Tomato growers lose fruit to the tomato leafminer, a moth about 6 mm long that flies at night and comes to violet light near 395 nm. Spraying breeds resistance and harms the pollinators. Growers want a hanging light-and-suction moth trap that works above the crop through the night and keeps what it catches, also when it is switched off.

It hangs over the path between rows, in warm, wet air of up to 40 °C. It should start by itself at dusk and run for a number of hours that the grower sets. Staff turn it along the row and tip it towards the crop by hand, and it has to stay there. They empty it in gloves, without tools. People and trolleys bump into it: a shove may spoil the aim but must break nothing.

The maker is a small sheet-metal firm with two fitters. Any tooling has to pay for itself within three years.

| Subject | Target or limit |
|---|---|
| Volume | 300 a year |
| Length; width | at most 850 mm; 520 mm |
| Mass | at most 20 kg |
| Hung from | drop tube 25 × 2 mm, M6 cross bolt 20 mm above its end |
| Height setting | at least 100 mm |
| Aim | 300° round; 30° up and down |
| Tilt holds against | 10 N m |
| Load on the body | 150 N downward |
| Shove on a lamp | 60 N |
| Air drawn, clean | at least 900 m³/h |
| Catch | 0.5 kg |
| Supply | 230 V, 50 Hz, 160 W |
| Protection | IP44; guards to ISO 13857 |
| Factory cost | €900 |

# The design

**Air and light through one opening**

900 m³/h is 0.25 m³/s. In a 200 mm duct that is 8 m/s and costs 38 Pa in velocity alone; in a 300 mm duct it is 3.5 m/s and 8 Pa. A 400 mm duct would be gentler still, but it pushes the lamps 50 mm further out on each side, to about 570 mm when they are swung outward, and I have 520. So the bore is 300 mm.

I put the fan ahead of the catch. Behind it, the catch would sit under suction and need a closed housing. Ahead of it, the air blows a net bag open, and an open basket is enough to protect it. The price is that moths pass the impeller, so the blades need cleaning.

The fan is a bought four-pole outer-rotor motor, 1,400 rpm, on two sealed 6000 bearings, with the impeller screwed straight to its face. I estimate 0.24 N m through a clean bag, against 0.3 rated; both flow and torque are still to be tested. Five aluminium blades, pitched at 30°, run 3 mm clear of the casing. The hub is laser-cut stainless with bent pads, so the impeller needs no die.

In front, wire rings at 10 mm pitch leave slots of 7.5 mm, more than 40 mm from the blades, where ISO 13857 asks for 20. At the rear, a grid of 40 mm squares stands over 200 mm behind the blades, and lets the catch through.

For light I take 50 W. One 50 W lamp in the middle would need a heat sink about 224 mm across, over half of the duct's area. Five lamps of 10 W need 100 mm each: four on the intake ring and one on a bar in the centre. That makes 1,500 heat sinks a year. If I allow €15,000 for a die, it costs €3.30 apiece over three years, less than milling 24 fins. So these are die-cast. The ring is spun, since a mandrel is cheap.

**Holding an aim**

Chains would let the trap swing, so it hangs from a rigid stem and a yoke. The duct and its catch weigh about 12 kg; with 150 N on top, that is 267 N. A single-sided arm of 35 × 5 mm would see 56 N m, or 387 MPa, more than S355 yields at. With two legs each takes 134 N at 211 mm: 28 N m in the middle of the crossbar, and about 310 MPa across its 13 mm hole, even if the legs give no help. At 4 mm that would be 480 MPa, so the yoke is 5 mm, laser-cut and bent, zinc-plated and powder-coated.

Each pivot pin stands 60 mm out to the leg, which gives 8 N m at the casing. Its M8 stud is bolted through a foot of the motor spider. At 5 kN of preload, the joint under its 13 mm collar opens only at 11.6 N m.

A 60 N shove on the lowest lamp, which can hang 260 mm below the tilt axis, bends the stem most at its top: 60 N × 975 mm is 58 N m. In 16 mm bar that is 145 MPa; in 12 mm bar it would be 345, above the 205 MPa that 304 keeps beside the coupling's weld. One 16 mm rod therefore runs from the hanger's coupling through the control box to the yoke, and the box need not carry any of it. An aluminium boss, tightened to about 5 kN, draws the box up against a welded collar. A spacer tube takes that force past the gaskets, at 88 MPa. The rod is plain at the coupling, and its lower thread ends 3 mm below the crossbar.

Tilt needs about 4 N m for weight and catch, and the brief asks for 10. At the 2.3 kN that I allow for this, a plain bolt would stretch by less than 0.01 mm, so the first wear would slacken it. Instead, five disc springs on each side press with 2.3 kN on fibre washers. Four faces at a mean radius of 8.55 mm, with a friction of 0.2, hold 16 N m, and about 14 after 0.2 mm of wear. A bush sets the springs' height, so the fitter just tightens the bolt.

Pan has no weight to hold, so fibre washers and a wave washer, pressed by a self-locking nut, should do; to be tested against the cable's twist. A stop plate keyed to the rod keeps the drag off the nut and limits the turn to 165° each way, which protects the cable. Each rim lamp swivels on two small brackets. Its 0.36 kg at 35 mm asks 0.12 N m; I expect about 2 N m from the clamped fibre washer.

**Keeping the catch in**

When the fan stops, a bought spring-loaded shutter closes the duct. Behind it the bag has a funnel, whose 149 mm mouth stands 100 mm from the bag's end. The bag's stretch hem goes over a bead on the spun collar and is tied behind it. The basket, 0.6 mm stainless perforated with 15 mm squares, slides over the spigot until its rim seats on the bead. Two toggle latches pull with 78 N each (3 mm of draw at 26 N/mm). Basket and catch weigh about 17 N. Emptying means two levers and a cord.

**Mains in wet air**

The electrics could ride on the duct, but would add to what the tilt must hold. They go in a box on the stem: breaker, fan relay, 24 V supply and a board with five lamp channels. A clock would need setting and a cell, so a dusk sensor starts the night and a six-step selector sets the hours. The shell is sawn from an extrusion, between milled caps, with a sealed lid at the rear.

One 8 mm cable with nine cores loops over a saddle on the crossbar to two boxes on the casing. These are moulded in polycarbonate to fit its curve, in simple moulds. One box distributes 24 V through a keyed plug for each lamp; the other holds the fan's terminals, capacitor and service switch. The mains cores pass the first uncut.

**Building and servicing it**

Casing, spider, flange and pivot pins are welded and passivated first. Fan, intake ring, guard and lamps follow, then the boxes, shutter and collar. The control box is built up on its bottom cap and closed on the rod. Stem, yoke and duct go on last, then bag and basket. Six nuts free the collar for cleaning the shutter and reaching the motor's screws. A lamp comes off with its plug on. The terminals are reached through the lid while the trap hangs, but changing the 24 V supply is bench work.

**Against the brief**

- Volume: 300 a year suits these processes; heat sinks, junction boxes and the box's extrusion need dies or moulds, and the rest at most mandrels, blocks, jigs and a steel-rule die. Whether the moulds and the extrusion die pay back within three years, and the two fitters' hours, must still be worked out.
- Size: met, 764 mm long and about 474 mm wide with the lamps swung out.
- Mass: 15 to 17 kg by estimate; to be weighed.
- Hanging: met, a 20 mm tube goes into the drop tube, and six holes give 125 mm of height.
- Aim: met, 330° round, 56° nose down and about 35° nose up with the top lamp straight ahead. With that lamp swung outward, it clears the rod's end by only about 1 mm at 30° nose up; welds, bends and paint can use that up, so its outward swing needs a stop.
- Tilt hold: met by calculation, 14 N m when worn, as long as the friction stays above 0.15; to be tested in wet air.
- 150 N on the body: met by calculation midway between the pivots, with the crossbar's hole as the tightest place, at 310 MPa of 355. More than about 55 mm to one side, the nearer leg's share takes it past 355 unless the legs help; that must be worked out, and the crossbar thickened if they don't. Further forward or back the duct tips first, and how it then lands on the yoke is to be tested.
- 60 N on a lamp: to be tested. At the bezel's front it would put up to about 210 MPa on a side lamp's bracket of 3 mm, at the foot's first screw hole, against 205, and the bracket might bend. The brackets are therefore 4 mm thick, which brings this down to about 118 MPa (× 9/16), with 96 at the swivel's hole. With the trap hung at its lowest, the hanger tube reaches about 200 MPa at a bolt hole. So would the rod's 12 mm end at the crossbar, and more at its flats, if it took the 34 N m there without the stem's help: over the flats' 131 mm³ that is 260 MPa, and where the thread crosses them, with 92 mm³ left, 370. But the yoke can lean on the nut, 12 mm out, only while it pushes the stem up, 9 mm out on the other side. That leaves the rod about 20 N m, or 240 MPa with the pull of 1.7 kN. These two pieces alone hold the trap over the path, so both are made from cold-drawn 304 that yields at no less than 350 MPa away from the welds; it is harder to machine. The ring's 2 mm rim is unproven too. The duct may nod, which the brief allows.
- Air: 1,100 m³/h estimated; to be tested.
- Catch: 0.5 kg is included in the tilt's load, and in the 17 N that the latches hold with at least 2 × 52 N; met for weight. Whether it leaves the funnel free is to be tested.
- Power: met by calculation: 90 W for the fan and about 64 W into the 24 V supply make 154 W of 160; with so little to spare, to be measured, and the lamps' current cut if it is over.
- IP44: to be tested. Guards: met at front and rear.
- Air of 40 °C: open. About 14 W stays in the closed control box; how hot its electronics and the lamps get must be worked out before release.
- Emptying without tools: met; in gloves, levers and cord lock are to be tried. The latches' pull varies from 52 to 104 N if the rim lies 1 mm off.
- Cost: not costed; the €900 stays open until quotes and hours are added up. The bought motor and shutter, the cast heat sinks and the lack of press tools serve it.

design.py (build123d, millimetres) builds the pieces and their assembly, and ends with product, the parts list, where each made piece names the folder of its shop programs. Its other words: bodies: what moves as one, the first standing still; joins: how the copies of a body hold; joints: a tree, each at 0 in the pose drawn; after: joints that move first; holds_by: the pair that keeps a setting, or hand, or load; stops: copies that meet at the end of a range; cables: drawn only; order: each copy with the way it comes from, and how far; show: about six seconds of the product at work; stands: false if it is held, hung or bolted down; mounted: what a wall, door or bench holds; comes_out: pulls right out; in_place: wound, tied or threaded where it sits; carries: the load of its use; yearly: how many are made in a year; spec: the ratings, loads, sizes and flows of such a product; drives: what moves each axis; tools: tool points with their payload. Part 1 of 4:

FILE: design.py
"""Hanging light-and-suction moth trap for greenhouses: five violet lamps, an axial fan and a net bag in a basket."""
import math

from build123d import *


# ---------------------------------------------------------------- sizes
# Pose. Duct pieces lie along z, downstream from the tilt axis; angles round the duct run from the far side over the top.
NOSE_DOWN, BOX_TURN = 7, -18
FAR, TOP, NEAR, BOTTOM = 0, 90, 180, 270
SEAM = 290  # lengthwise weld of all rolled shells

# Threads and their holes
PITCH = {3: 0.5, 4: 0.7, 5: 0.8, 6: 1, 8: 1.25, 12: 1.75, 16: 2}
CLEAR = {3: 3.4, 4: 4.5, 5: 5.5, 6: 6.6, 8: 8.5, 12: 13, 16: 16.5}
GLAND_PITCH, CLINCH_HOLE, GROMMET_HOLE, RIVET_PLAY, PILOT = 1.5, 5.4, 7.5, 0.1, 2.3
WAVE_T, FIBRE_T, SWIVEL_FIBRE_T, CONE_WASHER_T, WASHER_T = 0.5, 1.5, 1, 1, {3: 0.5, 4: 0.8, 8: 1.6, 12: 2.5}
NUT_M4, LUG_T, LUG_REACH, LUG_BARREL_R = 3.2, 0.8, 15, 1.6

# Fan casing, flanges and collar
BORE_R, CASING_T, CASING_FRONT, CASING_REAR = 150, 1.2, -112, 53
CASING_R = BORE_R + CASING_T
FLANGE_T, CASING_FLANGE_R, COLLAR_FLANGE_R = 1.5, 164, 173
FLANGE_PLAY = 0.1  # a shell is sprung to its flange or end before its seam is closed
SHELL_T, COLLAR_R, COLLAR_END, SPIGOT_END = 0.8, 146, 122, 228
COLLAR_GROOVE_Z, SWAGE, SWAGE_BEND = 100, 3, 4
SPIGOT_R = COLLAR_R - SHELL_T
COLLAR_START = CASING_REAR + FLANGE_T
FLANGE_STUD_R, FLANGE_STUD_ANGLES = 158, range(15, 360, 60)
NOSE_START, NOSE_CONE, NOSE_BEND, NOSE_LIP_BEND, NOSE_LIP = 210, 20, 10, 2, 2  # the spigot's lead-in
REAR_GUARD_Z, REAR_GUARD_T, REAR_GUARD_GAP, REAR_GUARD_WEB, REAR_GUARD_CELLS = 204, 2, 40, 2.5, 7
BEAD_APEX_R, BEAD_FLANK, BEAD_BEND, BEAD_ROOT = 152, 60, 2, 2.4

# Backdraught shutter
SHUTTER_R, SHUTTER_T, SHUTTER_Z, SHUTTER_BORE_R, SHUTTER_BAR, SHUTTER_SEAL = 148, 0.8, 28, 136, 16, (3, 8)
FLAP_R, FLAP_T, FLAP_X, FLAP_KNUCKLE_R, FLAP_PIN_R, FLAP_RANGE = 139, 0.5, 3, 1.5, 0.9, 80
FLAP_Z = SHUTTER_Z + SHUTTER_T + FLAP_KNUCKLE_R

# Intake ring
RING_T, RING_R, RING_FACE, RING_END, RING_CONE = 2, 191, -135, -93, 35
NECK_R = BORE_R - 0.35
THROAT_R = NECK_R - RING_T
RING_NECK_BEND, RING_FACE_BEND, RING_LIP_BEND, RING_LIP_R = 8, 5, 3, 144
RING_SCREW_Z, SPOKE_ANGLES, BAR_ANGLES = -104, (30, 150, 210, 330), (TOP, BOTTOM)

# Guard
GUARD_WIRE, GUARD_RADII = 2.5, range(40, 141, 10)  # ISO 13857: slots of 7.5 at most, also at the throat, need 20 mm to the blades, and have 44
SPOKE_WIRE, SPOKE_Z, SPOKE_START, SPOKE_HALF, SPOKE_BEND = 3.5, -114.5, 35, 5.5, 5.5
GUARD_PLAY, GUARD_PAD_T, GUARD_PAD_D = 1.8, 2, 15  # room for coats and scatter at each foot, which a rubber washer takes up
FOOT_R = THROAT_R - GUARD_PLAY
SPOKE_R = FOOT_R - SPOKE_WIRE / 2
GUARD_Z = SPOKE_Z - (SPOKE_WIRE + GUARD_WIRE) / 2
BAR_W, BAR_T, BAR_END = 20, 3, -96.5
BAR_Z = GUARD_Z - GUARD_WIRE / 2 - BAR_T

# Lamps; z runs along the beam from the back of the heat sink
LAMP_CIRCLE_R, LAMP_ANGLES = 175, (FAR, TOP, NEAR, BOTTOM)
SINK_R, SINK_CORE_R, SINK_H, FINS, FIN_T, RIB_T, FIN_ROOT, SINK_DRAFT = 50, 34, 22, 24, 3.2, 7, 1, 2.2
SINK_POCKET_R, SINK_PLATE, SINK_WEB, SINK_BOSSES, SINK_FILLET, SINK_FLOOR_FILLET = 31.5, 4, 1.6, (2.5, 3.6, 4.5), 1.6, 0.8
SINK_TAP, LEAD_X, LEAD_HOLE = 9, 23, 6
LED_SIDE, LED_T, LED_HOLES = 36, 1.5, 28
LENS_R, LENS_FLANGE_R, LENS_FLANGE_T, LENS_DOME = 29, 33, 3, 19
LENS_GASKET_T, LENS_GASKET_R, LENS_GASKET_GAP = 1.5, 29.5, 1.2
REFLECTOR_H, REFLECTOR_RELIEF_R, REFLECTOR_RELIEF, REFLECTOR_THROAT_R, REFLECTOR_MOUTH_R, REFLECTOR_LAND = 6.8, 28, 3.2, 17, 27, 0.6
REFLECTOR_Z = SINK_H + LENS_GASKET_GAP
LENS_Z = REFLECTOR_Z + REFLECTOR_H + LENS_GASKET_GAP
BEZEL_R, BEZEL_FLANGE, BEZEL_COLLAR_R, BEZEL_H, BEZEL_SCREW_R, BEZEL_EDGE = 41, 9, 35, 15, 38, 0.5
BEZEL_BORE_R, BEZEL_MOUTH_R = LENS_FLANGE_R + 0.2, LENS_R + 0.75
BEZEL_DEPTH = LENS_Z + LENS_FLANGE_T + LENS_GASKET_GAP - SINK_H
BRACKET_T, BRACKET_BEND, BRACKET_W, BRACKET_FOOT, BRACKET_PIVOT, BRACKET_HOLES = 4, 3, 16, 31, 12, (12, 24)
BRACKET_Y = SWIVEL_FIBRE_T / 2
LAMP_Z = RING_FACE - 2 * BRACKET_PIVOT

# Motor, spider and impeller
SPIDER_T, SPIDER_W, SPIDER_Z, SPIDER_FOOT, SPIDER_HUB_R, SPIDER_FILLET = 3, 18, 18, -13, 42, 8
SPIDER_R = math.sqrt(BORE_R ** 2 - (SPIDER_W / 2) ** 2)
MOTOR_R, MOTOR_FACE, MOTOR_SCREW_R, MOTOR_PILOT_R, ROTOR_SCREW_R, ROTOR_PILOT_R = 46, -50, 30, 15, 29, 6
BEARING_SEATS, BEARING_W, BEARING_GRIP = (-38, 0), 8, 0.004
BLADES, TIP_R, HUB_T, ARM_Y, ARM_END, PAD_START, PAD_TAB, PAD_W, BLADE_PITCH = 5, 147, 2.5, (-24, -9), 112, 58, 2.5, 21, 30
BLADE_T, BLADE_ROOT, BLADE_HEEL, BLADE_LEAD, BLADE_FLAT, BLADE_TRAIL, BLADE_CAMBER_R, BLADE_CORNER = 1.5, 54, -16, -44, 23, 58, 140, 8
BLADE_RIVETS = [(70, 11), (100, 11)]
PAD_Y = ARM_Y[1] + PAD_TAB

# Basket and bag
BASKET_R, BASKET_T, BASKET_START, BASKET_END, RIM_TUBE, RIM_WALL = 148, 0.6, 177, 552, 5, 0.8
HOLE_SIDE, HOLE_PITCH, HOLE_FIRST, HOLE_COLUMNS, HOLE_ROWS, END_FIELD_R = 15, 20, 248, 15, 46, 127
RIM_R = BASKET_R - BASKET_T + RIM_TUBE / 2  # flush with the bore, so that the mouth is round
RIM_REACH = RIM_TUBE / 2 + math.sqrt(BASKET_T * (RIM_TUBE - BASKET_T))
BASKET_SHELL = (BASKET_START + RIM_REACH, BASKET_END - RIM_REACH)
NET_T, BAG_START, BAG_END, HEM_RISE = 0.5, 140, 496, 10
BAG_R, THROAT_Z, FUNNEL_R, FUNNEL_Z, ALLOWANCE, LAP_RISE = 141.5, 230, 74.5, 385, 10, 0.6
CORD_D, CORD_Z, CORD_ANGLE, CORD_TAIL, TAPE_EYE = 2.5, 148, 161, 13, 6
CORD_R = SPIGOT_R + NET_T / 2 + CORD_D / 2  # it squeezes the hem to half its thickness

# Latches, beyond the collar's skyline; x runs along the duct, z out from the collar
LATCH_ANGLES, LATCH_RIVETS, LATCH_T, LATCH_PIVOT, LATCH_PIN = (60, BOTTOM), (80, 92), 1.5, (108, 13), 3
LEVER_T, LEVER_TOP, LEVER_END, LEVER_SWING, LATCH_PLAY = 1, 23, 146, 120, 0.2
CLAW_PIVOT, CLAW_PIN, CLAW_W, CLAW_T, CLAW_BACK, CLAW_TIP, CLAW_HOOK, CLAW_DRAW = (100, 16), 2.5, 14, 0.8, 8, 2.5, 20, 0.5
CLAW_BOW, CLAW_BOW_R = (135, 22), 60

# Yoke and pivots; heights are above the tilt axis
YOKE_W, YOKE_T, YOKE_HALF, YOKE_TOP, YOKE_TOE, YOKE_BEND, YOKE_CORNER = 35, 5, 214, 310, -17, 7.5, 3
PIN_R, PIN_STUD, PIN_COLLAR, PIN_WAIST_R, PIN_BOSS, PIN_TAP, PIN_RELIEF = 6.5, 17, 6, 5, 26, 17.5, (3.1, 2)
PIN_LENGTH = YOKE_HALF - YOKE_T - FIBRE_T - CASING_R
PIN_AF, PIN_FLANGE, THRUST_T, THRUST_D = 22, 5, 3, 26
DISC_BORE, DISC_D, DISC_T, DISC_CONE, DISC_COUNT = 12.2, 25, 1.5, 0.1, 5  # the free cone is 0.45 high
DISC_STACK = DISC_COUNT * (DISC_T + DISC_CONE)
TILT_BUSH_D, TILT_BUSH_BORE, TILT_BUSH_AF, TILT_BUSH_EDGE, TILT_HOLE, KEY_DEPTH, KEY_POCKET = 12, 8.2, 10, 0.3, 12.5, 3, (10.1, 12.4, 2)
TILT_BUSH_LENGTH = KEY_DEPTH + 2 * FIBRE_T + YOKE_T + THRUST_T + DISC_STACK
PAN_MIDDLE = -135  # there the umbilical's saddle lies under its gland
PAN_RANGE, PAN_STOP_T, PAN_STOP_HUB_R, PAN_STOP_REACH, STOP_HEAD_D, STOP_HEAD_H = 165, 6, 12, 32, 8.5, 5
GUIDE_Y, GUIDE_L, GUIDE_W, GUIDE_HUMP, GUIDE_LIP, GUIDE_SCREWS, GUIDE_SEAT, GUIDE_SEAT_R = 52, 41, 70, 5, 2, (-27, 27), 2.4, 4.2
YOKE_EARTH_Z, CASING_EARTH_AT = 31, (12, 0)

# Control box; z runs up from the underside of the bottom cap
BOX_Z, BOX_W, BOX_D, BOX_WALL, BOX_REAR_WALL, BOX_LENGTH, BOX_CORNER = 400, 128, 94, 2.5, 4, 233, 3
TIE_X, TIE_Y, TIE_LENGTH, TIE_BELOW, PORT_R = 58, 40, 295, 25, 5
BOX_GROOVE_Y, BOX_GROOVE_R, FACE_GROOVE_X, FACE_GROOVE_R = 40, 1.5, 54, 0.8
CAP_W, CAP_D, CAP_H, CAP_FLOOR, CAP_CORNER, CAP_PLAY = 134, 100, 15, 5, 5, 0.3
NOTCH_INSET, NOTCH_DEPTH, NOTCH_CORNER = 6, 2.5, 3.5
CAP_SEAM_L, CAP_SEAM_Z, CAP_SEAM_W, CAP_SEAM_DEPTH, CAP_SEAM_R = 97, -3.5, 1.5, 1, 10
CROWN_W, CROWN_D, CROWN_H, CROWN_CORNER, CROWN_WALL = 106, 92, 10, 10, 4
CAP_GASKET_T, CAP_GASKET_GAP, CAP_GASKET_W = 3, 2.4, 5
SHELL_Z = CAP_FLOOR + CAP_GASKET_GAP
BOX_TOP = BOX_LENGTH + 2 * SHELL_Z
ROOF = BOX_TOP + CROWN_H
INLET_AT, OUTLET_AT, STOP_AT, BUSH = (-39, -8), (45, -22), (-36, -2), 16
SELECTOR_AT, SELECTOR_STEPS = (40, 20), 6
SENSOR_AT = (32, 20)
HOOD_AT, HOOD_L, HOOD_W, HOOD_H, HOOD_SCREWS, HOOD_ROOM = (6, -33), 84, 20, 11, (-32, 32), 48
WINDOW, LID, LID_T, LID_EARTH_Z = (196, 102, 6), (214, 124, 5), 4, 60  # length, width and corner, in the rear face
SEAL_CORD, SEAL_GROOVE, SEAL_DEPTH, SEAL_LAND, LID_SCREWS = 2.5, 3, 2, 1, [(x, y) for x in (-100, 0, 100) for y in (-TIE_X, TIE_X)]
CAP_EARTH_AT, SHELL_EARTH_AT = (-20, 28), (15, 21)

# Inside the box, turned half round to face the lid
CHASSIS_W, CHASSIS_T, CHASSIS_Y, CHASSIS_TOP, CHASSIS_TOE, CHASSIS_FOOT_W, CHASSIS_SHOULDER = 104, 2, 40, 204, 14, 66, 16
CHASSIS_SCREWS = [(-24, 26), (24, 26)]
RAIL_Z, RAIL_SCREWS, EARTH_AT = 182, (-42, 42), (14, 19)
SUPPLY_Z, SUPPLY_SIZE, SUPPLY_SCREWS = 83, (99, 97, 30), (-27.5, 27.5)
BOARD_W, BOARD_H, BOARD_T, BOARD_CORNER, BOARD_HOLE, PILLAR = 100, 114, 1.6, 3, 3.2, 55
BOARD_SCREWS = [(-45, -53), (45, -53), (-45, 53), (33, 53)]
BOARD_PLUGS = {"supply": (-25, -50), "lamps": (24, -50), "coil": (-17, 50), "sensor": (-34, 50), "selector": (-42, 35)}

# Spine and hanger; heights are above the tilt axis
# One bar carries the trap, unthreaded where the bending is greatest: 60 N at the duct give it 107 MPa at the coupling, and 95 in the boss's thread
ROD_D, ROD_END, BOSS_R, BOSS_H, JAM_NUT, STEM_R, STEM_WALL = 16, 276, 23, 25, 8, 10, 1.5
BOSS_EDGE, BOSS_HOOK, BOSS_HOOK_DEPTH = 1, 6, 10
PAN_STUD, PAN_THREAD, BOSS_THREAD, ROD_EDGE, SPACER_R, SPACER_WALL = 40, 26, 88, 1.2, 9.5, 1
SPINE_COLLAR_R, SPINE_COLLAR_T, SPINE_EARTH_AT, ROOF_SEAL_R, WELD_PLAY = 22.5, 6, (-14.5, 0), 19.25, 0.25
ROD_AF, ROD_FLATS, KEEPER_D, KEEPER_Z, KEEPER_LENGTH = 9, 29, 3, 280, 16
STEM_Z = YOKE_TOP + FIBRE_T + WASHER_T[12] + WAVE_T
STEM_LENGTH = BOX_Z - BOSS_H - JAM_NUT - STEM_Z
COUPLING_Z, COUPLING_AF, COUPLING_HEX, COUPLING_R, COUPLING_H, COUPLING_SPIGOT = 715, 24, 15, 11, 26, 12
COUPLING_SOCKET, COUPLING_VENT = 19, 4
ROD_LENGTH, SPACER_LENGTH = COUPLING_Z + COUPLING_SOCKET - ROD_END, ROOF - 2 * CAP_FLOOR
HANGER_R, HANGER_WALL, HANGER_LENGTH, HANGER_HOLES = 10, 3, 175, range(30, 160, 25)

# Junction boxes on the casing; x runs along the duct, z out from the casing
JUNCTION_W, JUNCTION_CORNER, JUNCTION_FOOT, JUNCTION_DRAFT, LID_LAP, LID_SKIRT = 60, 4, -4, 1, 1.2, 1
JUNCTION_WALL, JUNCTION_INSET, JUNCTION_FILLET, PORT_WALL, POST_R, POST_H, PILOT_DEPTH, POST_CORE_R, LID_BOSS_R = 2, 2.5, 0.6, 4.4, 3.4, 13, 12, 1.7, 2.8
FOAM_T, FOAM_GAP, FOAM_W, FOAM_PLAY, BASE_SEAL_INSET = 3, 2, 3, 0.3, 3.2
JUNCTION_FLOOR, JUNCTION_LID = FOAM_GAP + JUNCTION_WALL, FOAM_GAP + JUNCTION_WALL
GREY_ANGLE, GREY_X, GREY_H, GREY_GLAND, GREY_SWITCH = 121, (-82, 4), 26, (-16, 14), (-3, 14)
GREY_EARS, GREY_EAR_T, GREY_LID_SCREWS, GREY_WELL, GREY_WELL_DEPTH = [(GREY_ANGLE + 8, -87), (GREY_ANGLE - 8, 9)], 4, (-61, -6), (-12, 5, 8), 3
GREY_POSTS, GREY_EARTH_X, MOTOR_LEAD_AT, FLOOR_HOLE = [(-25, 18), (-59, -10.5)], -22, (GREY_ANGLE - 6, -7), 12
GREY_EAR_PLAN, EAR_SLEEVE_D, EAR_HOLE = (13, 14, 1), 6, 6.2
BLACK_X, BLACK_H, BLACK_PANEL, BLACK_PANEL_W, BLACK_PANEL_H, BLACK_SCREW_INSET = (-92, -16), 27, (-68, -25), 42, 3, 5
BLACK_STUDS, BLACK_POST, BLACK_ENTRIES, BLACK_PORT_Z, STUD_BOSS_R, STUD_BOSS_H = (-81, -28), (-54, 0), range(-16, 17, 8), 15, 5, 4.4
ENTRY_Z, ENTRY_SLOT, ENTRY_GRIP, ENTRY_WALL, ENTRY_FLANGE, ENTRY_LIP = 20, 5.5, 0.3, 2.3, 7.5, 1.2
BLACK_INLET_X, BLACK_OUTLET_Y, CENTRE_LEAD_AT, PLUG_HOLE = -44, -10, (TOP - 8, RING_SCREW_Z), 10  # the hole passes a lamp's plug
BLOCK_EAR, FAN_BLOCK, LAMP_BLOCK, PLUG_SIDE, PLUG_LENGTH = 4, (16, 31, 16), (12, 41, 20.5), 6, 10

# Cables
MAINS_D, UMBILICAL_D, LINK_D, MOTOR_LEAD_D, LAMP_LEAD_D, PAIR_D, CORE_D = 7, 8, 6, 4.5, 3.5, 3.2, 2
CLIP_ANGLES, CLIP_T, CLIP_R, CLIP_REACH, TIE_RADII = (30, 150, 330), 0.8, 4, 10.5, (75, 115)

# ---------------------------------------------------------------- helpers
UP = (Align.CENTER, Align.CENTER, Align.MIN)
FLIP = Rot(180, 0, 0)
ALONG_X, ALONG_Y = Plane.YZ.location, Plane.ZX.location


def sin(angle):
    return math.sin(math.radians(angle))


def cos(angle):
    return math.cos(math.radians(angle))


def tan(angle):
    return math.tan(math.radians(angle))


def level(z):
    return Plane.XY.offset(z)


def radial(angle, z, r):
    """A place on the duct, with its x downstream and its z pointing out."""
    return Rot(0, 0, angle) * Pos(r, 0, z) * Plane((0, 0, 0), x_dir=(0, 0, 1), z_dir=(1, 0, 0)).location


def diagonals(r):
    return [(r * cos(a), r * sin(a)) for a in range(45, 360, 90)]


def square(x, y):
    return [(x, y), (-x, y), (-x, -y), (x, -y)]


def block(x0, x1, y0, y1, z0, z1, mode=Mode.ADD):
    with Locations((x0, y0, z0)):
        Box(x1 - x0, y1 - y0, z1 - z0, align=Align.MIN, mode=mode)


def round_bar(r, z0, z1, mode=Mode.ADD):
    with Locations((0, 0, z0)):
        Cylinder(r, z1 - z0, align=UP, mode=mode)


def tapped_hole(size, depth):
    """Blind; the tap drill goes two pitches deeper than the thread."""
    round_bar(size / 2, -depth, 0, Mode.SUBTRACT)
    round_bar((size - PITCH[size]) / 2, -depth - 2 * PITCH[size], 0, Mode.SUBTRACT)


def half_section(points):
    """An outline of radii and heights, to revolve about z."""
    with BuildSketch(Plane.XZ) as section:
        with BuildLine():
            Polyline(points, close=True)
        make_face()
    return section.sketch


def skin(line, thickness, side):
    """The section of a thin wall that lies to one side of a line of radii and heights."""
    with BuildSketch(Plane.XZ) as section:
        add(Face(line.offset_2d(thickness, side=side)))
    return section.sketch


def hexagon(across_flats, z=0):
    with BuildSketch(level(z)) as section:
        RegularPolygon(across_flats / 2, 6, major_radius=False)
    return section.sketch


def tube(outer, wall, z0, z1, holes=()):
    """A plain or rolled tube, with radial holes (angle, z, diameter)."""
    with BuildPart() as part:
        with BuildSketch(level(z0)):
            Circle(outer)
            Circle(outer - wall, mode=Mode.SUBTRACT)
        extrude(amount=z1 - z0)
        for angle, z, d in holes:
            with Locations(radial(angle, z, outer)):
                Cylinder(d / 2, 4 * wall, mode=Mode.SUBTRACT)
    return part.part


def make_washer(bore, outside, thickness):
    return tube(outside / 2, (outside - bore) / 2, 0, thickness)


def hoop(r, wire):
    with BuildPart() as part:
        Torus(r, wire / 2)
    return part.part


# ---------------------------------------------------------------- duct
CASING_HOLES = [
    *[(a, 0, CLEAR[8]) for a in (FAR, NEAR)],
    *[(a, RING_SCREW_Z, CLEAR[6]) for a in SPOKE_ANGLES + BAR_ANGLES],
    *[(a, z, CLINCH_HOLE) for a, z in GREY_EARS],
    *[(TOP, z, 4) for z in BLACK_STUDS], (GREY_ANGLE, GREY_EARTH_X, 4), (*CASING_EARTH_AT, 4),
    (*MOTOR_LEAD_AT, GROMMET_HOLE), (*CENTRE_LEAD_AT, PLUG_HOLE)]
COLLAR_HOLES = [(a, z, 3 + RIVET_PLAY) for a in LATCH_ANGLES for z in LATCH_RIVETS]
BRACKET_SEATS = [Rot(0, 0, a) * Pos(LAMP_CIRCLE_R, y, RING_FACE) for a in LAMP_ANGLES for y in BRACKET_HOLES]
FLANGE_STUDS = [(FLANGE_STUD_R * cos(a), FLANGE_STUD_R * sin(a)) for a in FLANGE_STUD_ANGLES]


def make_casing():
    return tube(CASING_R, CASING_T, CASING_FRONT, CASING_REAR, CASING_HOLES)


def flange(bore_r, outer_r, hole):
    with BuildPart() as part:
        with BuildSketch():
            Circle(outer_r)
            Circle(bore_r, mode=Mode.SUBTRACT)
            with Locations(*FLANGE_STUDS):
                Circle(hole / 2, mode=Mode.SUBTRACT)
        extrude(amount=FLANGE_T)
    return part.part


def make_casing_flange():
    return flange(CASING_R + FLANGE_PLAY, CASING_FLANGE_R, 4)


def make_collar_flange():
    """The collar comes off six studs, for cleaning and for the motor's screws"""
    return flange(SPIGOT_R, COLLAR_FLANGE_R, CLEAR[4])


def flank_z(r, out=0):
    """Where the bead's rear flank, on its air side or so far out from it, has this radius; the basket's rim lies on it with the hem between."""
    stand_off = RIM_TUBE / 2 + NET_T + SHELL_T - out
    return BASKET_START + RIM_TUBE / 2 - (stand_off - (RIM_R - r) * cos(BEAD_FLANK)) / sin(BEAD_FLANK)


BEAD_Z = flank_z(BEAD_APEX_R)
BEAD_R = BEAD_APEX_R - BEAD_BEND * (1 / cos(BEAD_FLANK) - 1) + SHELL_T


def spigot_line():
    """The air side of the collar, from the lip of its nose over bead, step and groove to the flange, as radius and distance upstream."""
    bore, tip = SPIGOT_R - SHELL_T, SPIGOT_END - SHELL_T
    nose = bore - (tip - NOSE_START) * tan(NOSE_CONE)
    corners = [(nose, tip, NOSE_LIP_BEND), (bore, NOSE_START, NOSE_BEND),
               (bore, flank_z(bore), BEAD_ROOT), (BEAD_APEX_R, BEAD_Z, BEAD_BEND), (bore, 2 * BEAD_Z - flank_z(bore), BEAD_ROOT),
               (bore, COLLAR_END + SWAGE, SWAGE_BEND), (SPIGOT_R, COLLAR_END, SWAGE_BEND),
               (SPIGOT_R, COLLAR_GROOVE_Z + SWAGE, SWAGE_BEND), (bore, COLLAR_GROOVE_Z, SWAGE_BEND), (SPIGOT_R, COLLAR_GROOVE_Z - SWAGE, SWAGE_BEND)]
    with BuildLine() as line:
        FilletPolyline((nose - NOSE_LIP, -tip), *[(r, -z) for r, z, _ in corners], (SPIGOT_R, -COLLAR_START), radius=[bend for *_, bend in corners])
    return line.wire()


def make_collar_spigot():
    """The whole collar; its z points upstream. The nose leads bag and basket on, the bead seats and centres the basket, and the latches' holes are drilled from the bead."""
    section = skin(spigot_line(), SHELL_T, Side.RIGHT)
    with BuildPart() as part:
        revolve(section, Axis.Z)
        for angle, z, d in COLLAR_HOLES:
            with Locations(FLIP * radial(angle, z, COLLAR_R)):
                Cylinder(d / 2, 4 * SHELL_T, mode=Mode.SUBTRACT)
    return part.part


def make_shutter_frame():
    """An insert for a 300 duct, with a seat for two flaps and their pins."""
    with BuildPart() as part:
        round_bar(SHUTTER_R, SHUTTER_Z, CASING_REAR)
        round_bar(SHUTTER_R - SHUTTER_T, SHUTTER_Z + SHUTTER_T, CASING_REAR, Mode.SUBTRACT)
        with BuildSketch(level(SHUTTER_Z)):
            Circle(SHUTTER_BORE_R)
            Rectangle(SHUTTER_BAR, 2 * SHUTTER_R, mode=Mode.SUBTRACT)
        extrude(amount=SHUTTER_T, mode=Mode.SUBTRACT)
        with Locations(*[Pos(x, 0, FLAP_Z) * ALONG_Y for x in (-FLAP_X, FLAP_X)]):
            Cylinder(FLAP_PIN_R, 2 * SHUTTER_R - SHUTTER_T)
    return part.part


def make_shutter_flap():
    """It laps its seat by 3 mm all round. The spring shuts it with 20 N mm, against 13 of its weight at full tilt; the fan opens it from 12 Pa."""
    with BuildPart() as part:
        with BuildSketch(level(FLAP_Z - FLAP_KNUCKLE_R)):
            Circle(FLAP_R)
            with Locations((FLAP_X, 0)):
                Rectangle(FLAP_R, 2 * FLAP_R, align=(Align.MIN, Align.CENTER), mode=Mode.INTERSECT)
        extrude(amount=FLAP_T)
        with Locations(Pos(FLAP_X, 0, FLAP_Z) * ALONG_Y):
            Cylinder(FLAP_KNUCKLE_R - 0.05, 2 * SHUTTER_BORE_R)
            Cylinder(FLAP_PIN_R + 0.05, 2 * FLAP_R, mode=Mode.SUBTRACT)
    return part.part


def make_shutter_seal():
    """A foam strip round the frame, which the casing squeezes by a third."""
    thickness, width = SHUTTER_SEAL
    return tube((SHUTTER_R + BORE_R + thickness) / 2, thickness, -width / 2, width / 2)


def make_rear_guard():
    """ISO 13857: squares of 40 keep a hand off what turns 200 mm behind them, and they let the catch through"""
    outer, pitch = SPIGOT_R - SHELL_T - FLANGE_PLAY, REAR_GUARD_GAP + REAR_GUARD_WEB
    with BuildSketch() as openings:
        with GridLocations(pitch, pitch, REAR_GUARD_CELLS, REAR_GUARD_CELLS):
            Rectangle(REAR_GUARD_GAP, REAR_GUARD_GAP)
        Circle(outer - REAR_GUARD_WEB, mode=Mode.INTERSECT)
    with BuildPart() as part:
        round_bar(outer, 0, REAR_GUARD_T)
        extrude(openings.sketch, REAR_GUARD_T, mode=Mode.SUBTRACT)
    return part.part


def ring_line():
    """The air side of the intake ring, from its lip to its rim, as radius and distance upstream."""
    knee = -CASING_FRONT + RING_NECK_BEND * tan(RING_CONE / 2)
    mouth = THROAT_R + (-RING_FACE - knee) * tan(RING_CONE)
    with BuildLine() as line:
        FilletPolyline((RING_LIP_R, -RING_END), (THROAT_R, -RING_END), (THROAT_R, knee), (mouth, -RING_FACE), (RING_R, -RING_FACE),
                       radius=[RING_LIP_BEND, RING_NECK_BEND, RING_FACE_BEND])
    return line.wire()


def make_intake_ring():
    """A bell mouth with a flat rim for the lamps; its z points upstream."""
    section = skin(ring_line(), RING_T, Side.RIGHT)
    with BuildPart() as part:
        revolve(section, Axis.Z)
        with Locations(*[FLIP * seat for seat in BRACKET_SEATS]):
            Cylinder(CLINCH_HOLE / 2, 4 * RING_T, mode=Mode.SUBTRACT)
        with Locations(*[FLIP * radial(a, RING_SCREW_Z, NECK_R) for a in SPOKE_ANGLES + BAR_ANGLES]):
            Cylinder(CLEAR[6] / 2, 4 * RING_T, mode=Mode.SUBTRACT)
        with Locations(FLIP * radial(*CENTRE_LEAD_AT, NECK_R)):
            Cylinder(PLUG_HOLE / 2, 4 * RING_T, mode=Mode.SUBTRACT)
    return part.part


def make_guard_ring(r):
    return hoop(r, GUARD_WIRE)


def make_guard_spoke():
    """A hairpin, whose loop is bent back along the throat as the eye for a ring screw."""
    with BuildPart() as part:
        with BuildLine() as path:
            for y in (-SPOKE_HALF, SPOKE_HALF):
                FilletPolyline((SPOKE_START, y, SPOKE_Z), (SPOKE_R, y, SPOKE_Z), (SPOKE_R, y, RING_SCREW_Z), radius=SPOKE_BEND)
            ThreePointArc((SPOKE_R, -SPOKE_HALF, RING_SCREW_Z), (SPOKE_R, 0, RING_SCREW_Z + SPOKE_HALF), (SPOKE_R, SPOKE_HALF, RING_SCREW_Z))
        with BuildSketch(Plane.YZ.offset(SPOKE_START)):
            with Locations((-SPOKE_HALF, SPOKE_Z)):
                Circle(SPOKE_WIRE / 2)
        sweep(path=path.wire())
    return part.part


def channel_edge(plane, half, back, toe, thickness, radius):
    """The edge of a strip bent to a U: its outside is 2 x half wide and runs from back to toe."""
    way = math.copysign(1, toe - back)
    with BuildSketch(plane) as section:
        for inset, mode in ((0, Mode.ADD), (thickness, Mode.SUBTRACT)):
            with Locations((0, toe)):
                RectangleRounded(2 * (half - inset), 2 * (abs(toe - back) - inset), radius + thickness - inset, mode=mode)
        with Locations((0, toe + way * abs(toe - back))):
            Rectangle(4 * half, 2 * abs(toe - back), mode=Mode.SUBTRACT)
    return section.sketch


def angle_edge(plane, heel, foot, leg, thickness, radius=None):
    """The edge of a strip bent to an L, with an inside radius of one thickness unless it is given; foot and leg run from the heel."""
    radius = radius or thickness
    with BuildSketch(plane) as section:
        with Locations((heel[0] + foot, heel[1] + leg)):
            RectangleRounded(2 * abs(foot), 2 * abs(leg), radius + thickness)
            RectangleRounded(2 * (abs(foot) - thickness), 2 * (abs(leg) - thickness), radius, mode=Mode.SUBTRACT)
        with Locations((heel[0] + foot / 2, heel[1] + leg / 2)):
            Rectangle(abs(foot), abs(leg), mode=Mode.INTERSECT)
    return section.sketch


def make_lamp_bar():
    """Carries the centre lamp across the intake."""
    with BuildPart() as part:
        extrude(channel_edge(Plane.YZ, FOOT_R, BAR_Z, BAR_END, BAR_T, BAR_T), BAR_W / 2, both=True)
        with Locations(*[(0, -y, BAR_Z) for y in BRACKET_HOLES]):
            Cylinder(CLEAR[4] / 2, 4 * BAR_T, mode=Mode.SUBTRACT)
        with Locations(*[radial(a, RING_SCREW_Z, FOOT_R) for a in BAR_ANGLES]):
            Cylinder(CLEAR[6] / 2, 4 * BAR_T, mode=Mode.SUBTRACT)
    return part.part


def spider_middle(reach):
    """The flat middle of the motor spider, with arms out to reach."""
    with BuildSketch() as plan:
        Circle(SPIDER_HUB_R)
        Rectangle(2 * reach, SPIDER_W)
        Rectangle(SPIDER_W, 2 * reach)
        fillet([v for v in plan.vertices() if abs(math.hypot(v.X, v.Y) - SPIDER_HUB_R) < 0.01], SPIDER_FILLET)
        Circle(MOTOR_PILOT_R + 0.2, mode=Mode.SUBTRACT)
        with Locations(*diagonals(MOTOR_SCREW_R)):
            Circle(CLEAR[5] / 2, mode=Mode.SUBTRACT)
    return plan.sketch


def make_motor_spider():
    """Its two side feet back the tilt pivots"""
    with BuildPart() as part:
        extrude(level(SPIDER_Z) * spider_middle(SPIDER_R - 3 * SPIDER_T), SPIDER_T)
        for plane in (Plane.XZ, Plane.YZ):
            for way in (1, -1):
                foot = angle_edge(plane, (way * SPIDER_R, SPIDER_Z + SPIDER_T), -way * 4 * SPIDER_T, SPIDER_FOOT - SPIDER_Z - SPIDER_T, SPIDER_T)
                extrude(foot, SPIDER_W / 2, both=True)
        with Locations(*[radial(a, 0, SPIDER_R) for a in (FAR, NEAR)]):
            Cylinder(CLEAR[8] / 2, 4 * SPIDER_T, mode=Mode.SUBTRACT)
    return part.part


# ---------------------------------------------------------------- impeller
# The face of a pad that its blade lies on, from the end of the bend; z = 0 is the rotor's face
PAD = Pos(0, PAD_Y, HUB_T) * Rot(BLADE_PITCH, 0, 0) * Pos(0, 0, -2 * HUB_T)
BLADE_TURNS = [Rot(0, 0, k * 360 / BLADES) for k in range(BLADES)]


def hub_middle():
    """The flat of the impeller hub, up to the bends of its pads."""
    with BuildSketch() as plan:
        Circle(MOTOR_R)
        with PolarLocations(0, BLADES):
            Polygon((0, ARM_Y[0]), (ARM_END, ARM_Y[0]), (ARM_END, PAD_Y), (PAD_START, PAD_Y), (PAD_START, ARM_Y[1]), (0, ARM_Y[1]), align=None)
        Circle(ROTOR_PILOT_R + 0.1, mode=Mode.SUBTRACT)
        with Locations(*diagonals(ROTOR_SCREW_R)):
            Circle(CLEAR[4] / 2, mode=Mode.SUBTRACT)
    return plan.sketch


def pitched_pad():
    with BuildPart() as pad:
        with BuildSketch(Plane.XZ.offset(-PAD_Y)):
            with Locations((PAD_START, -HUB_T)):
                Rectangle(ARM_END - PAD_START, HUB_T, align=Align.MIN)
        revolve(axis=Axis((0, PAD_Y, HUB_T), (1, 0, 0)), revolution_arc=BLADE_PITCH)
        with Locations(PAD):
            block(PAD_START, ARM_END, 0, PAD_W, 0, HUB_T)
            with Locations(*BLADE_RIVETS):
                Cylinder((4 + RIVET_PLAY) / 2, 4 * HUB_T, mode=Mode.SUBTRACT)
    return pad.part


def make_impeller_hub():
    pad = pitched_pad()
    with BuildPart() as part:
        extrude(hub_middle(), HUB_T, dir=(0, 0, -1))
        with PolarLocations(0, BLADES):
            add(pad)
    return part.part


def blade_tip(y):
    """The point of the tip circle that lies at y across the blade."""
    rise = BLADE_CAMBER_R - math.sqrt(BLADE_CAMBER_R ** 2 - max(y - BLADE_FLAT, 0) ** 2)
    return math.sqrt(TIP_R ** 2 - (PAD * Pos(0, y, rise - BLADE_T / 2)).position.Y ** 2), y


def blade_plan():
    """The blade seen square to its flat part."""
    with BuildSketch() as plan:
        with BuildLine():
            Polyline(blade_tip(BLADE_TRAIL), (BLADE_ROOT, BLADE_FLAT + BLADE_CORNER), (BLADE_ROOT, BLADE_HEEL), blade_tip(BLADE_LEAD))
            ThreePointArc(blade_tip(BLADE_LEAD), blade_tip(BLADE_FLAT / 2), blade_tip(BLADE_TRAIL))
        make_face()
        fillet(plan.vertices(), BLADE_CORNER)
        with Locations(*BLADE_RIVETS):
            Circle((4 + RIVET_PLAY) / 2, mode=Mode.SUBTRACT)
    return plan.sketch


def make_blade():
    """Flat where it is riveted, rolled to a camber toward the trailing edge; the rotor is balanced to G6.3 on its motor."""
    with BuildPart() as part:
        block(0, TIP_R, 2 * BLADE_LEAD, BLADE_FLAT, -BLADE_T, 0)
        revolve(part.faces().sort_by(Axis.Y)[-1], Axis((0, BLADE_FLAT, BLADE_CAMBER_R), (1, 0, 0)), BLADE_PITCH)
        extrude(blade_plan(), BLADE_TRAIL, both=True, mode=Mode.INTERSECT)
    return part.part


# ---------------------------------------------------------------- lamps
LED_SCREWS = square(LED_HOLES / 2, LED_HOLES / 2)
BEZEL_SCREWS = diagonals(BEZEL_SCREW_R)


def sink_section():
    """Radial fins, at the front; the four on the diagonals swell round the bezel's screws."""
    with BuildSketch(level(SINK_H)) as section:
        Circle(SINK_CORE_R)
        with PolarLocations(SINK_R - FIN_T / 2 - SINK_CORE_R / 2, FINS):
            SlotCenterToCenter(SINK_CORE_R, FIN_T)
        with PolarLocations(BEZEL_SCREW_R - RIB_T / 2, len(BEZEL_SCREWS), start_angle=45):
            SlotCenterToCenter(RIB_T, RIB_T)
        fillet([v for v in section.vertices() if math.hypot(v.X, v.Y) < SINK_R - FIN_T and abs(math.hypot(v.X, v.Y) - BEZEL_SCREW_R) > 1], FIN_ROOT)
    return section.sketch


def sink_core():
    """The room in the back; a web ties each boss to the wall"""
    bosses = [*[(*at, SINK_BOSSES[0]) for at in LED_SCREWS], *[(0, y, SINK_BOSSES[1]) for y in BRACKET_HOLES], (LEAD_X, 0, SINK_BOSSES[2])]
    with BuildPart() as core:
        with BuildSketch() as mouth:
            Circle(SINK_POCKET_R)
            for x, y, r in bosses:
                with Locations(Pos(x, y) * Rot(0, 0, math.degrees(math.atan2(y, x)))):
                    Circle(r, mode=Mode.SUBTRACT)
                    Rectangle(SINK_POCKET_R, SINK_WEB, align=(Align.MIN, Align.CENTER), mode=Mode.SUBTRACT)
            fillet(mouth.vertices(), SINK_FILLET)
        extrude(amount=SINK_H - SINK_PLATE)
        draft(core.faces().filter_by(Plane.XY, reverse=True), Plane.XY, SINK_DRAFT)
        fillet(core.faces().sort_by()[-1].edges(), SINK_FLOOR_FILLET)
    return core.part


def sink_casting():
    core = sink_core()
    with BuildPart() as part:
        extrude(sink_section(), -SINK_H, taper=SINK_DRAFT)
        add(core, mode=Mode.SUBTRACT)
    return part.part


def make_heat_sink():
    with BuildPart() as part:
        add(sink_casting())
        with Locations(*[(x, y, SINK_H) for x, y in LED_SCREWS + BEZEL_SCREWS]):
            tapped_hole(3, SINK_TAP)
        with Locations(*[Pos(0, y) * FLIP for y in BRACKET_HOLES]):
            tapped_hole(4, SINK_TAP + 1)
        with Locations((LEAD_X, 0)):
            round_bar(LEAD_HOLE / 2, 0, SINK_H, Mode.SUBTRACT)
    return part.part


REFLECTOR_LINE = [(REFLECTOR_RELIEF_R, 0), (LENS_FLANGE_R, 0), (LENS_FLANGE_R, REFLECTOR_H), (REFLECTOR_MOUTH_R, REFLECTOR_H),
                  (REFLECTOR_THROAT_R, REFLECTOR_RELIEF + REFLECTOR_LAND), (REFLECTOR_THROAT_R, REFLECTOR_RELIEF), (REFLECTOR_RELIEF_R, REFLECTOR_RELIEF)]


def make_reflector():
    """A cone round the emitter, relieved over its screws; it is also the lens's seat"""
    with BuildPart() as part:
        revolve(half_section(REFLECTOR_LINE), Axis.Z)
    return part.part


def make_bezel():
    """It seats on the heat sink, which sets the squeeze of the three gaskets."""
    with BuildPart() as part:
        round_bar(BEZEL_R, 0, BEZEL_FLANGE)
        round_bar(BEZEL_COLLAR_R, 0, BEZEL_H)
        round_bar(BEZEL_BORE_R, 0, BEZEL_DEPTH, Mode.SUBTRACT)
        round_bar(BEZEL_MOUTH_R, 0, BEZEL_H, Mode.SUBTRACT)
        rims = [(BEZEL_R, BEZEL_FLANGE), (BEZEL_COLLAR_R, BEZEL_H), (BEZEL_BORE_R, 0)]
        chamfer([e for e in part.edges().filter_by(GeomType.CIRCLE) if any(math.dist((e.radius, e.arc_center.Z), rim) < 0.01 for rim in rims)], BEZEL_EDGE)
        with Locations(*BEZEL_SCREWS):
            round_bar(CLEAR[3] / 2, 0, BEZEL_FLANGE, Mode.SUBTRACT)
    return part.part


def make_lens_gasket():
    return make_washer(2 * LENS_GASKET_R, 2 * LENS_FLANGE_R, LENS_GASKET_T)


def make_lamp_bracket():
    """Two of them, back to back, make a lamp's swivel."""
    with BuildPart() as part:
        extrude(angle_edge(Plane.YZ, (BRACKET_Y, 0), BRACKET_FOOT - BRACKET_Y, BRACKET_PIVOT, BRACKET_T, BRACKET_BEND), BRACKET_W / 2, both=True)
        with Locations(Pos(0, BRACKET_Y, BRACKET_PIVOT) * ALONG_Y):
            Cylinder(BRACKET_W / 2, BRACKET_T, 180, rotation=(0, 0, -90), align=(Align.CENTER, Align.MIN, Align.MIN))
            round_bar(CLEAR[4] / 2, 0, BRACKET_T, Mode.SUBTRACT)
        with Locations(*[(0, y) for y in BRACKET_HOLES]):
            round_bar(CLEAR[4] / 2, 0, BRACKET_T, Mode.SUBTRACT)
    return part.part


def make_emitter():
    """Chip-on-board module; its solder tab lies over the lead's hole."""
    with BuildPart() as part:
        with BuildSketch():
            RectangleRounded(LED_SIDE, LED_SIDE, 3)
            with Locations(*LED_SCREWS):
                Circle(CLEAR[3] / 2, mode=Mode.SUBTRACT)
        extrude(amount=LED_T)
        block(-11, 11, -11, 11, 0, LED_T + 1.5)
        block(11, LEAD_X + 3, -4, 4, LED_T, LED_T + 0.5)
    return part.part


def make_lens():
    with BuildPart() as part:
        with BuildSketch(Plane.XZ):
            with BuildLine():
                Polyline((0, LENS_FLANGE_T + LENS_DOME), (0, 0), (LENS_FLANGE_R, 0), (LENS_FLANGE_R, LENS_FLANGE_T), (LENS_R, LENS_FLANGE_T))
                TangentArc((0, LENS_FLANGE_T + LENS_DOME), (LENS_R, LENS_FLANGE_T), tangent=(1, 0))
            make_face()
        revolve(axis=Axis.Z)
    return part.part


def make_lead_seal():
    """Squeezed by its hole, and a snug fit on the lead."""
    with BuildPart() as part:
        round_bar(LEAD_HOLE / 2 + 0.35, -SINK_H, 0)
        round_bar(LEAD_HOLE / 2 + 1.5, 0, 2)
        round_bar(LAMP_LEAD_D / 2, -SINK_H, 2, Mode.SUBTRACT)
    return part.part


# ---------------------------------------------------------------- basket and bag
BASKET_ROWS = [SEAM + k * 360 / HOLE_ROWS for k in range(1, HOLE_ROWS)]
BASKET_COLUMNS = [HOLE_FIRST + k * HOLE_PITCH for k in range(HOLE_COLUMNS)]
END_HOLES = [(i * HOLE_PITCH, j * HOLE_PITCH) for j in range(-7, 8) for i in range(-7, 8) if math.hypot(i, j) * HOLE_PITCH <= END_FIELD_R]
BASKET_END_R = BASKET_R - BASKET_T - FLANGE_PLAY


def make_basket_shell():
    """One row of holes is left out for the seam."""
    with BuildPart() as part:
        round_bar(BASKET_R, *BASKET_SHELL)
        round_bar(BASKET_R - BASKET_T, *BASKET_SHELL, Mode.SUBTRACT)
        with Locations(*[radial(a, z, BASKET_R) for a in BASKET_ROWS for z in BASKET_COLUMNS]):
            Box(HOLE_SIDE, HOLE_SIDE, 4 * BASKET_T, mode=Mode.SUBTRACT)
    return part.part


def make_basket_end():
    """Perforated like the shell"""
    with BuildPart() as part:
        with BuildSketch():
            Circle(BASKET_END_R)
            with Locations(*END_HOLES):
                Rectangle(HOLE_SIDE, HOLE_SIDE, mode=Mode.SUBTRACT)
        extrude(amount=BASKET_T)
    return part.part


def make_basket_rim():
    with BuildPart() as part:
        Torus(RIM_R, RIM_TUBE / 2)
        Torus(RIM_R, RIM_TUBE / 2 - RIM_WALL, mode=Mode.SUBTRACT)
    return part.part


# The inner faces of the shaped panels, as radius and z; hem, wall and throat share one seam
HEM_R = BAG_R - NET_T
BEAD_REAR, BEAD_FOOT = flank_z(BEAD_R, SHELL_T), (BEAD_ROOT - SHELL_T) * tan(BEAD_FLANK / 2)
HEM_LINE = [(SPIGOT_R, BAG_START), (SPIGOT_R, BEAD_Z - HEM_RISE), (BEAD_R, 2 * BEAD_Z - BEAD_REAR), (BEAD_R, BEAD_REAR),
            (SPIGOT_R + SHELL_T, flank_z(SPIGOT_R + SHELL_T, SHELL_T)), (SPIGOT_R, flank_z(SPIGOT_R, SHELL_T) + BEAD_FOOT),
            (SPIGOT_R, NOSE_START), (HEM_R, NOSE_START + (SPIGOT_R - HEM_R) / tan(NOSE_CONE)), (HEM_R, THROAT_Z + ALLOWANCE)]
THROAT_LINE = [(HEM_R - NET_T, THROAT_Z), (HEM_R - NET_T, THROAT_Z + ALLOWANCE), (FUNNEL_R, FUNNEL_Z), (FUNNEL_R, FUNNEL_Z + ALLOWANCE)]


def net_panel(points):
    with BuildLine() as line:
        Polyline(points)
    section = skin(line.wire(), NET_T, Side.RIGHT)
    with BuildPart() as part:
        revolve(section, Axis.Z)
    return part.part


def lapped_halves(r):
    """Inner radius and angle of a net tube's two half turns; the second runs out over the first by the seam's allowance."""
    return [(r, 180), (r + LAP_RISE / 2, 180 + math.degrees(ALLOWANCE / r))]

def lapped_tube(r, z0, z1):
    with BuildPart() as part:
        for k, (radius, angle) in enumerate(lapped_halves(r)):
            half = Rot(0, 0, SEAM) * Pos(radius - r, 0) * Rot(0, 0, 180 * k)
            with BuildSketch(Plane(half * Plane.XZ.location)):
                with Locations((radius, z0)):
                    Rectangle(NET_T, z1 - z0, align=Align.MIN)
            revolve(axis=Axis(half.position, (0, 0, -1)), revolution_arc=angle)
    return part.part


def make_bag_hem():
    """A stretch knit, which is pulled over the bead and lies on the spigot without folds."""
    return net_panel(HEM_LINE)


def make_bag_wall():
    """Polyester net, as are end and throat."""
    return lapped_tube(BAG_R, THROAT_Z, BAG_END)


def make_bag_end():
    with BuildPart() as part:
        round_bar(BAG_R, BAG_END - ALLOWANCE, BAG_END)
        round_bar(BAG_R - NET_T, BAG_END - ALLOWANCE, BAG_END - NET_T, Mode.SUBTRACT)
    return part.part


def make_bag_throat():
    """A funnel at 24 degrees to the stream, down which the air drives the catch; its mouth stands 100 from the end"""
    return net_panel(THROAT_LINE)


def make_cord_tape():
    """The drawstring's channel: knitted elastic, zigzag-stitched to the hem along both edges. It stretches 4% to pass the bead, and the cord's loop gives the 35 mm."""
    half, hem = CORD_Z - BAG_START, SPIGOT_R + NET_T
    with BuildPart() as part:
        with BuildSketch(Plane.XZ):
            with Locations((hem, 0)):
                Rectangle(NET_T, 2 * half, align=(Align.MIN, Align.CENTER))
            with Locations((CORD_R, 0)):
                Circle(CORD_D / 2 + NET_T + 0.1)
                Circle(CORD_D / 2 + 0.1, mode=Mode.SUBTRACT)
            with Locations((hem, 0)):
                Rectangle(CORD_D, 2 * half, align=(Align.MAX, Align.CENTER), mode=Mode.SUBTRACT)
        revolve(axis=Axis.Z)
        with Locations(radial(CORD_ANGLE, 0, CORD_R)):
            Cylinder(TAPE_EYE / 2, 2 * CORD_D, mode=Mode.SUBTRACT)
    return part.part


def make_drawstring():
    with BuildPart() as part:
        Torus(CORD_R, CORD_D / 2)
        with Locations(radial(CORD_ANGLE, 0, CORD_R)):
            round_bar(CORD_D / 2 - 0.1, 0, CORD_TAIL)
    return part.part


def make_cord_lock():
    with BuildPart() as part:
        with Locations(ALONG_X):
            round_bar(5, -9, 9)
            fillet(part.edges().filter_by(GeomType.CIRCLE), 2)
            round_bar(3, -14, 0)
        Cylinder(CORD_D / 2 - 0.1, 12, mode=Mode.SUBTRACT)
    return part.part


LEVER_INSIDE = CLAW_W / 2 + LATCH_PLAY
EAR_INSIDE = LEVER_INSIDE + LEVER_T + LATCH_PLAY


def make_latch_base():
    """Its foot is hollowed to the collar. Two stub pins carry the lever, so that the claw can pass through their axis."""
    (x, z), outside = LATCH_PIVOT, EAR_INSIDE + LATCH_T
    with BuildPart() as part:
        block(x - 3.5, x + 3.5, EAR_INSIDE, outside, 0, z)
        with Locations(Pos(x, 0, z) * ALONG_Y):
            round_bar(3.5, EAR_INSIDE, outside)
            round_bar(LATCH_PIN / 2, LEVER_INSIDE, outside)
        mirror(about=Plane.XZ)
        block(LATCH_RIVETS[0] - 6, COLLAR_END, -outside, outside, -LATCH_T, LATCH_T)
        with Locations(radial(0, 0, COLLAR_R).inverse()):
            round_bar(COLLAR_R, 0, COLLAR_END, Mode.SUBTRACT)
        with Locations(*[(rivet, 0) for rivet in LATCH_RIVETS]):
            round_bar((3 + RIVET_PLAY) / 2, -LATCH_T, LATCH_T, Mode.SUBTRACT)
    return part.part


def make_latch_lever():
    """The claw's pull passes 1.9 mm outside the pivot, and holds the lever's feet down on the base; its throw is 10 mm."""
    (x, z), (claw_x, claw_z), outside = LATCH_PIVOT, CLAW_PIVOT, LEVER_INSIDE + LEVER_T
    with BuildPart() as part:
        with BuildSketch(Plane.XZ):
            Polygon((claw_x, claw_z - CLAW_PIN), (x, z - 3.5), (COLLAR_END - 6, LATCH_T), (COLLAR_END - 1, LATCH_T), (LEVER_END - 10, LEVER_TOP - LEVER_T),
                    (LEVER_END, LEVER_TOP - LEVER_T), (LEVER_END, LEVER_TOP), (x, LEVER_TOP), (claw_x, claw_z + CLAW_PIN), align=None)
            with Locations(CLAW_PIVOT):
                Circle(CLAW_PIN)
            with Locations(LATCH_PIVOT):
                Circle(LATCH_PIN / 2 + 0.05, mode=Mode.SUBTRACT)
        extrude(amount=outside, both=True)
        block(claw_x - 5, LEVER_END, -LEVER_INSIDE, LEVER_INSIDE, 0, LEVER_TOP - LEVER_T, Mode.SUBTRACT)
        block(claw_x - 5, x + 4, -LEVER_INSIDE, LEVER_INSIDE, 0, LEVER_TOP, Mode.SUBTRACT)
        with Locations(Pos(claw_x, 0, claw_z) * ALONG_Y):
            round_bar(CLAW_PIN / 2, -outside, outside)
    return part.part


def make_latch_claw():
    """A bowed spring strip of 26 N/mm, as latched. It is 3 mm shorter when free, and pulls with 78 N: 52 to 104 N, and 710 MPa at most, if the rim lies 1 mm off."""
    rim_x, rim_z = BASKET_START + RIM_TUBE / 2, RIM_R - COLLAR_R
    hook = [(rim_x + (RIM_TUBE / 2 - CLAW_DRAW) / cos(CLAW_HOOK) + (z - rim_z) * tan(CLAW_HOOK), z) for z in (CLAW_BACK, CLAW_TIP)]
    with BuildLine() as inside:
        FilletPolyline((CLAW_PIVOT[0], CLAW_PIVOT[1] - CLAW_T / 2), CLAW_BOW, *hook, radius=[CLAW_BOW_R, 2 * CLAW_T])
    strip = skin(inside.wire(), CLAW_T, Side.LEFT)
    with BuildPart() as part:
        extrude(strip, CLAW_W / 2, both=True)
        with Locations(Pos(CLAW_PIVOT[0], 0, CLAW_PIVOT[1]) * ALONG_Y):
            round_bar(CLAW_PIN / 2 + 0.05 + CLAW_T, -CLAW_W / 2, CLAW_W / 2)
            round_bar(CLAW_PIN / 2 + 0.05, -CLAW_W / 2, CLAW_W / 2, Mode.SUBTRACT)
    return part.part


# ---------------------------------------------------------------- yoke and hanger
YOKE_TAPS = [(5, -PAN_STOP_REACH), *[(4, GUIDE_Y + y) for y in GUIDE_SCREWS]]
YOKE_EARTH = Pos(0, YOKE_HALF, YOKE_EARTH_Z) * ALONG_Y


def make_yoke():
    with BuildPart() as part:
        extrude(channel_edge(Plane.YZ, YOKE_HALF, YOKE_TOP, YOKE_TOE, YOKE_T, YOKE_BEND), YOKE_W / 2, both=True)
        fillet(part.edges().filter_by(Axis.Y).group_by(Axis.Z)[0], YOKE_CORNER)
        for d, y in [(CLEAR[12], 0), *YOKE_TAPS]:
            with Locations((0, y, YOKE_TOP)):
                Cylinder(d / 2, 4 * YOKE_T, mode=Mode.SUBTRACT)
        with Locations(ALONG_Y):
            Cylinder(TILT_HOLE / 2, 2 * YOKE_HALF, mode=Mode.SUBTRACT)
        with Locations(YOKE_EARTH):
            round_bar(CLEAR[4] / 2, -YOKE_T, 0, Mode.SUBTRACT)
    return part.part


def make_cable_guide():
    """An open saddle: the umbilical lies loose on its hump, clear of the crossbar's edges"""
    end = GUIDE_L / 2 - GUIDE_LIP
    with BuildPart() as part:
        with BuildSketch(Plane.XZ):
            with BuildLine():
                Line((-GUIDE_L / 2, 0), (GUIDE_L / 2, 0))
                ThreePointArc((-end, GUIDE_LIP), (0, GUIDE_HUMP), (end, GUIDE_LIP))
                for way in (1, -1):
                    RadiusArc((way * end, GUIDE_LIP), (way * GUIDE_L / 2, 0), way * 1.25 * GUIDE_LIP)
            make_face()
        extrude(amount=GUIDE_W / 2, both=True)
        with Locations(*[(0, y) for y in GUIDE_SCREWS]):
            round_bar(CLEAR[4] / 2, 0, GUIDE_HUMP, Mode.SUBTRACT)
            round_bar(GUIDE_SEAT_R, GUIDE_SEAT, GUIDE_HUMP + 1, Mode.SUBTRACT)
    return part.part


def make_pivot_pin():
    """An M8 stud for the casing, a collar that is welded to it against turning, a slim shank, and a tapped boss whose flange is the brake's face and keys the bush."""
    (relief_r, relief), boss = PIN_RELIEF, PIN_LENGTH - PIN_BOSS
    with BuildPart() as part:
        revolve(half_section([(0, -PIN_STUD), (3, -PIN_STUD), (4, 1 - PIN_STUD), (4, -relief), (relief_r, -relief), (relief_r, 0), (PIN_R, 0), (PIN_R, PIN_COLLAR),
                              (PIN_WAIST_R, PIN_COLLAR), (PIN_WAIST_R, boss), (PIN_R, boss), (PIN_R, PIN_LENGTH), (0, PIN_LENGTH)]), Axis.Z)
        extrude(hexagon(PIN_AF, PIN_LENGTH - PIN_FLANGE), PIN_FLANGE)
        with Locations((0, 0, PIN_LENGTH)):
            tapped_hole(8, PIN_TAP)
        with BuildSketch(level(PIN_LENGTH)):
            RectangleRounded(*KEY_POCKET)
        extrude(amount=-KEY_DEPTH, mode=Mode.SUBTRACT)
    return part.part


def make_tilt_bush():
    """The bolt is tight against it. It carries the yoke and sets the discs' height, and its flats lead the thrust washer's drag into the pin, past the bolt"""
    with BuildPart() as part:
        round_bar(TILT_BUSH_D / 2, 0, TILT_BUSH_LENGTH)
        chamfer(part.edges().filter_by(GeomType.CIRCLE), TILT_BUSH_EDGE)
        round_bar(TILT_BUSH_BORE / 2, 0, TILT_BUSH_LENGTH, Mode.SUBTRACT)
        with PolarLocations(0, 2):
            block(TILT_BUSH_AF / 2, TILT_BUSH_D, -TILT_BUSH_D, TILT_BUSH_D, 0, TILT_BUSH_LENGTH, Mode.SUBTRACT)
    return part.part


def keyed_hole(d, across_flats, play=0.2):
    with BuildSketch() as hole:
        Circle((d + play) / 2)
        Rectangle(across_flats + play, 2 * d, mode=Mode.INTERSECT)
    return hole.sketch


def make_thrust_washer():
    """Keyed on the bush, so that only the fibre faces slip"""
    hole = keyed_hole(TILT_BUSH_D, TILT_BUSH_AF)
    with BuildPart() as part:
        round_bar(THRUST_D / 2, 0, THRUST_T)
        extrude(hole, THRUST_T, mode=Mode.SUBTRACT)
    return part.part


def make_disc_spring():
    """As fitted; z = 0 is half way up its section."""
    low, high = -(DISC_T + DISC_CONE) / 2, (DISC_T + DISC_CONE) / 2
    with BuildPart() as part:
        revolve(half_section([(DISC_D / 2, low), (DISC_D / 2, low + DISC_T), (DISC_BORE / 2, high), (DISC_BORE / 2, high - DISC_T)]), Axis.Z)
    return part.part
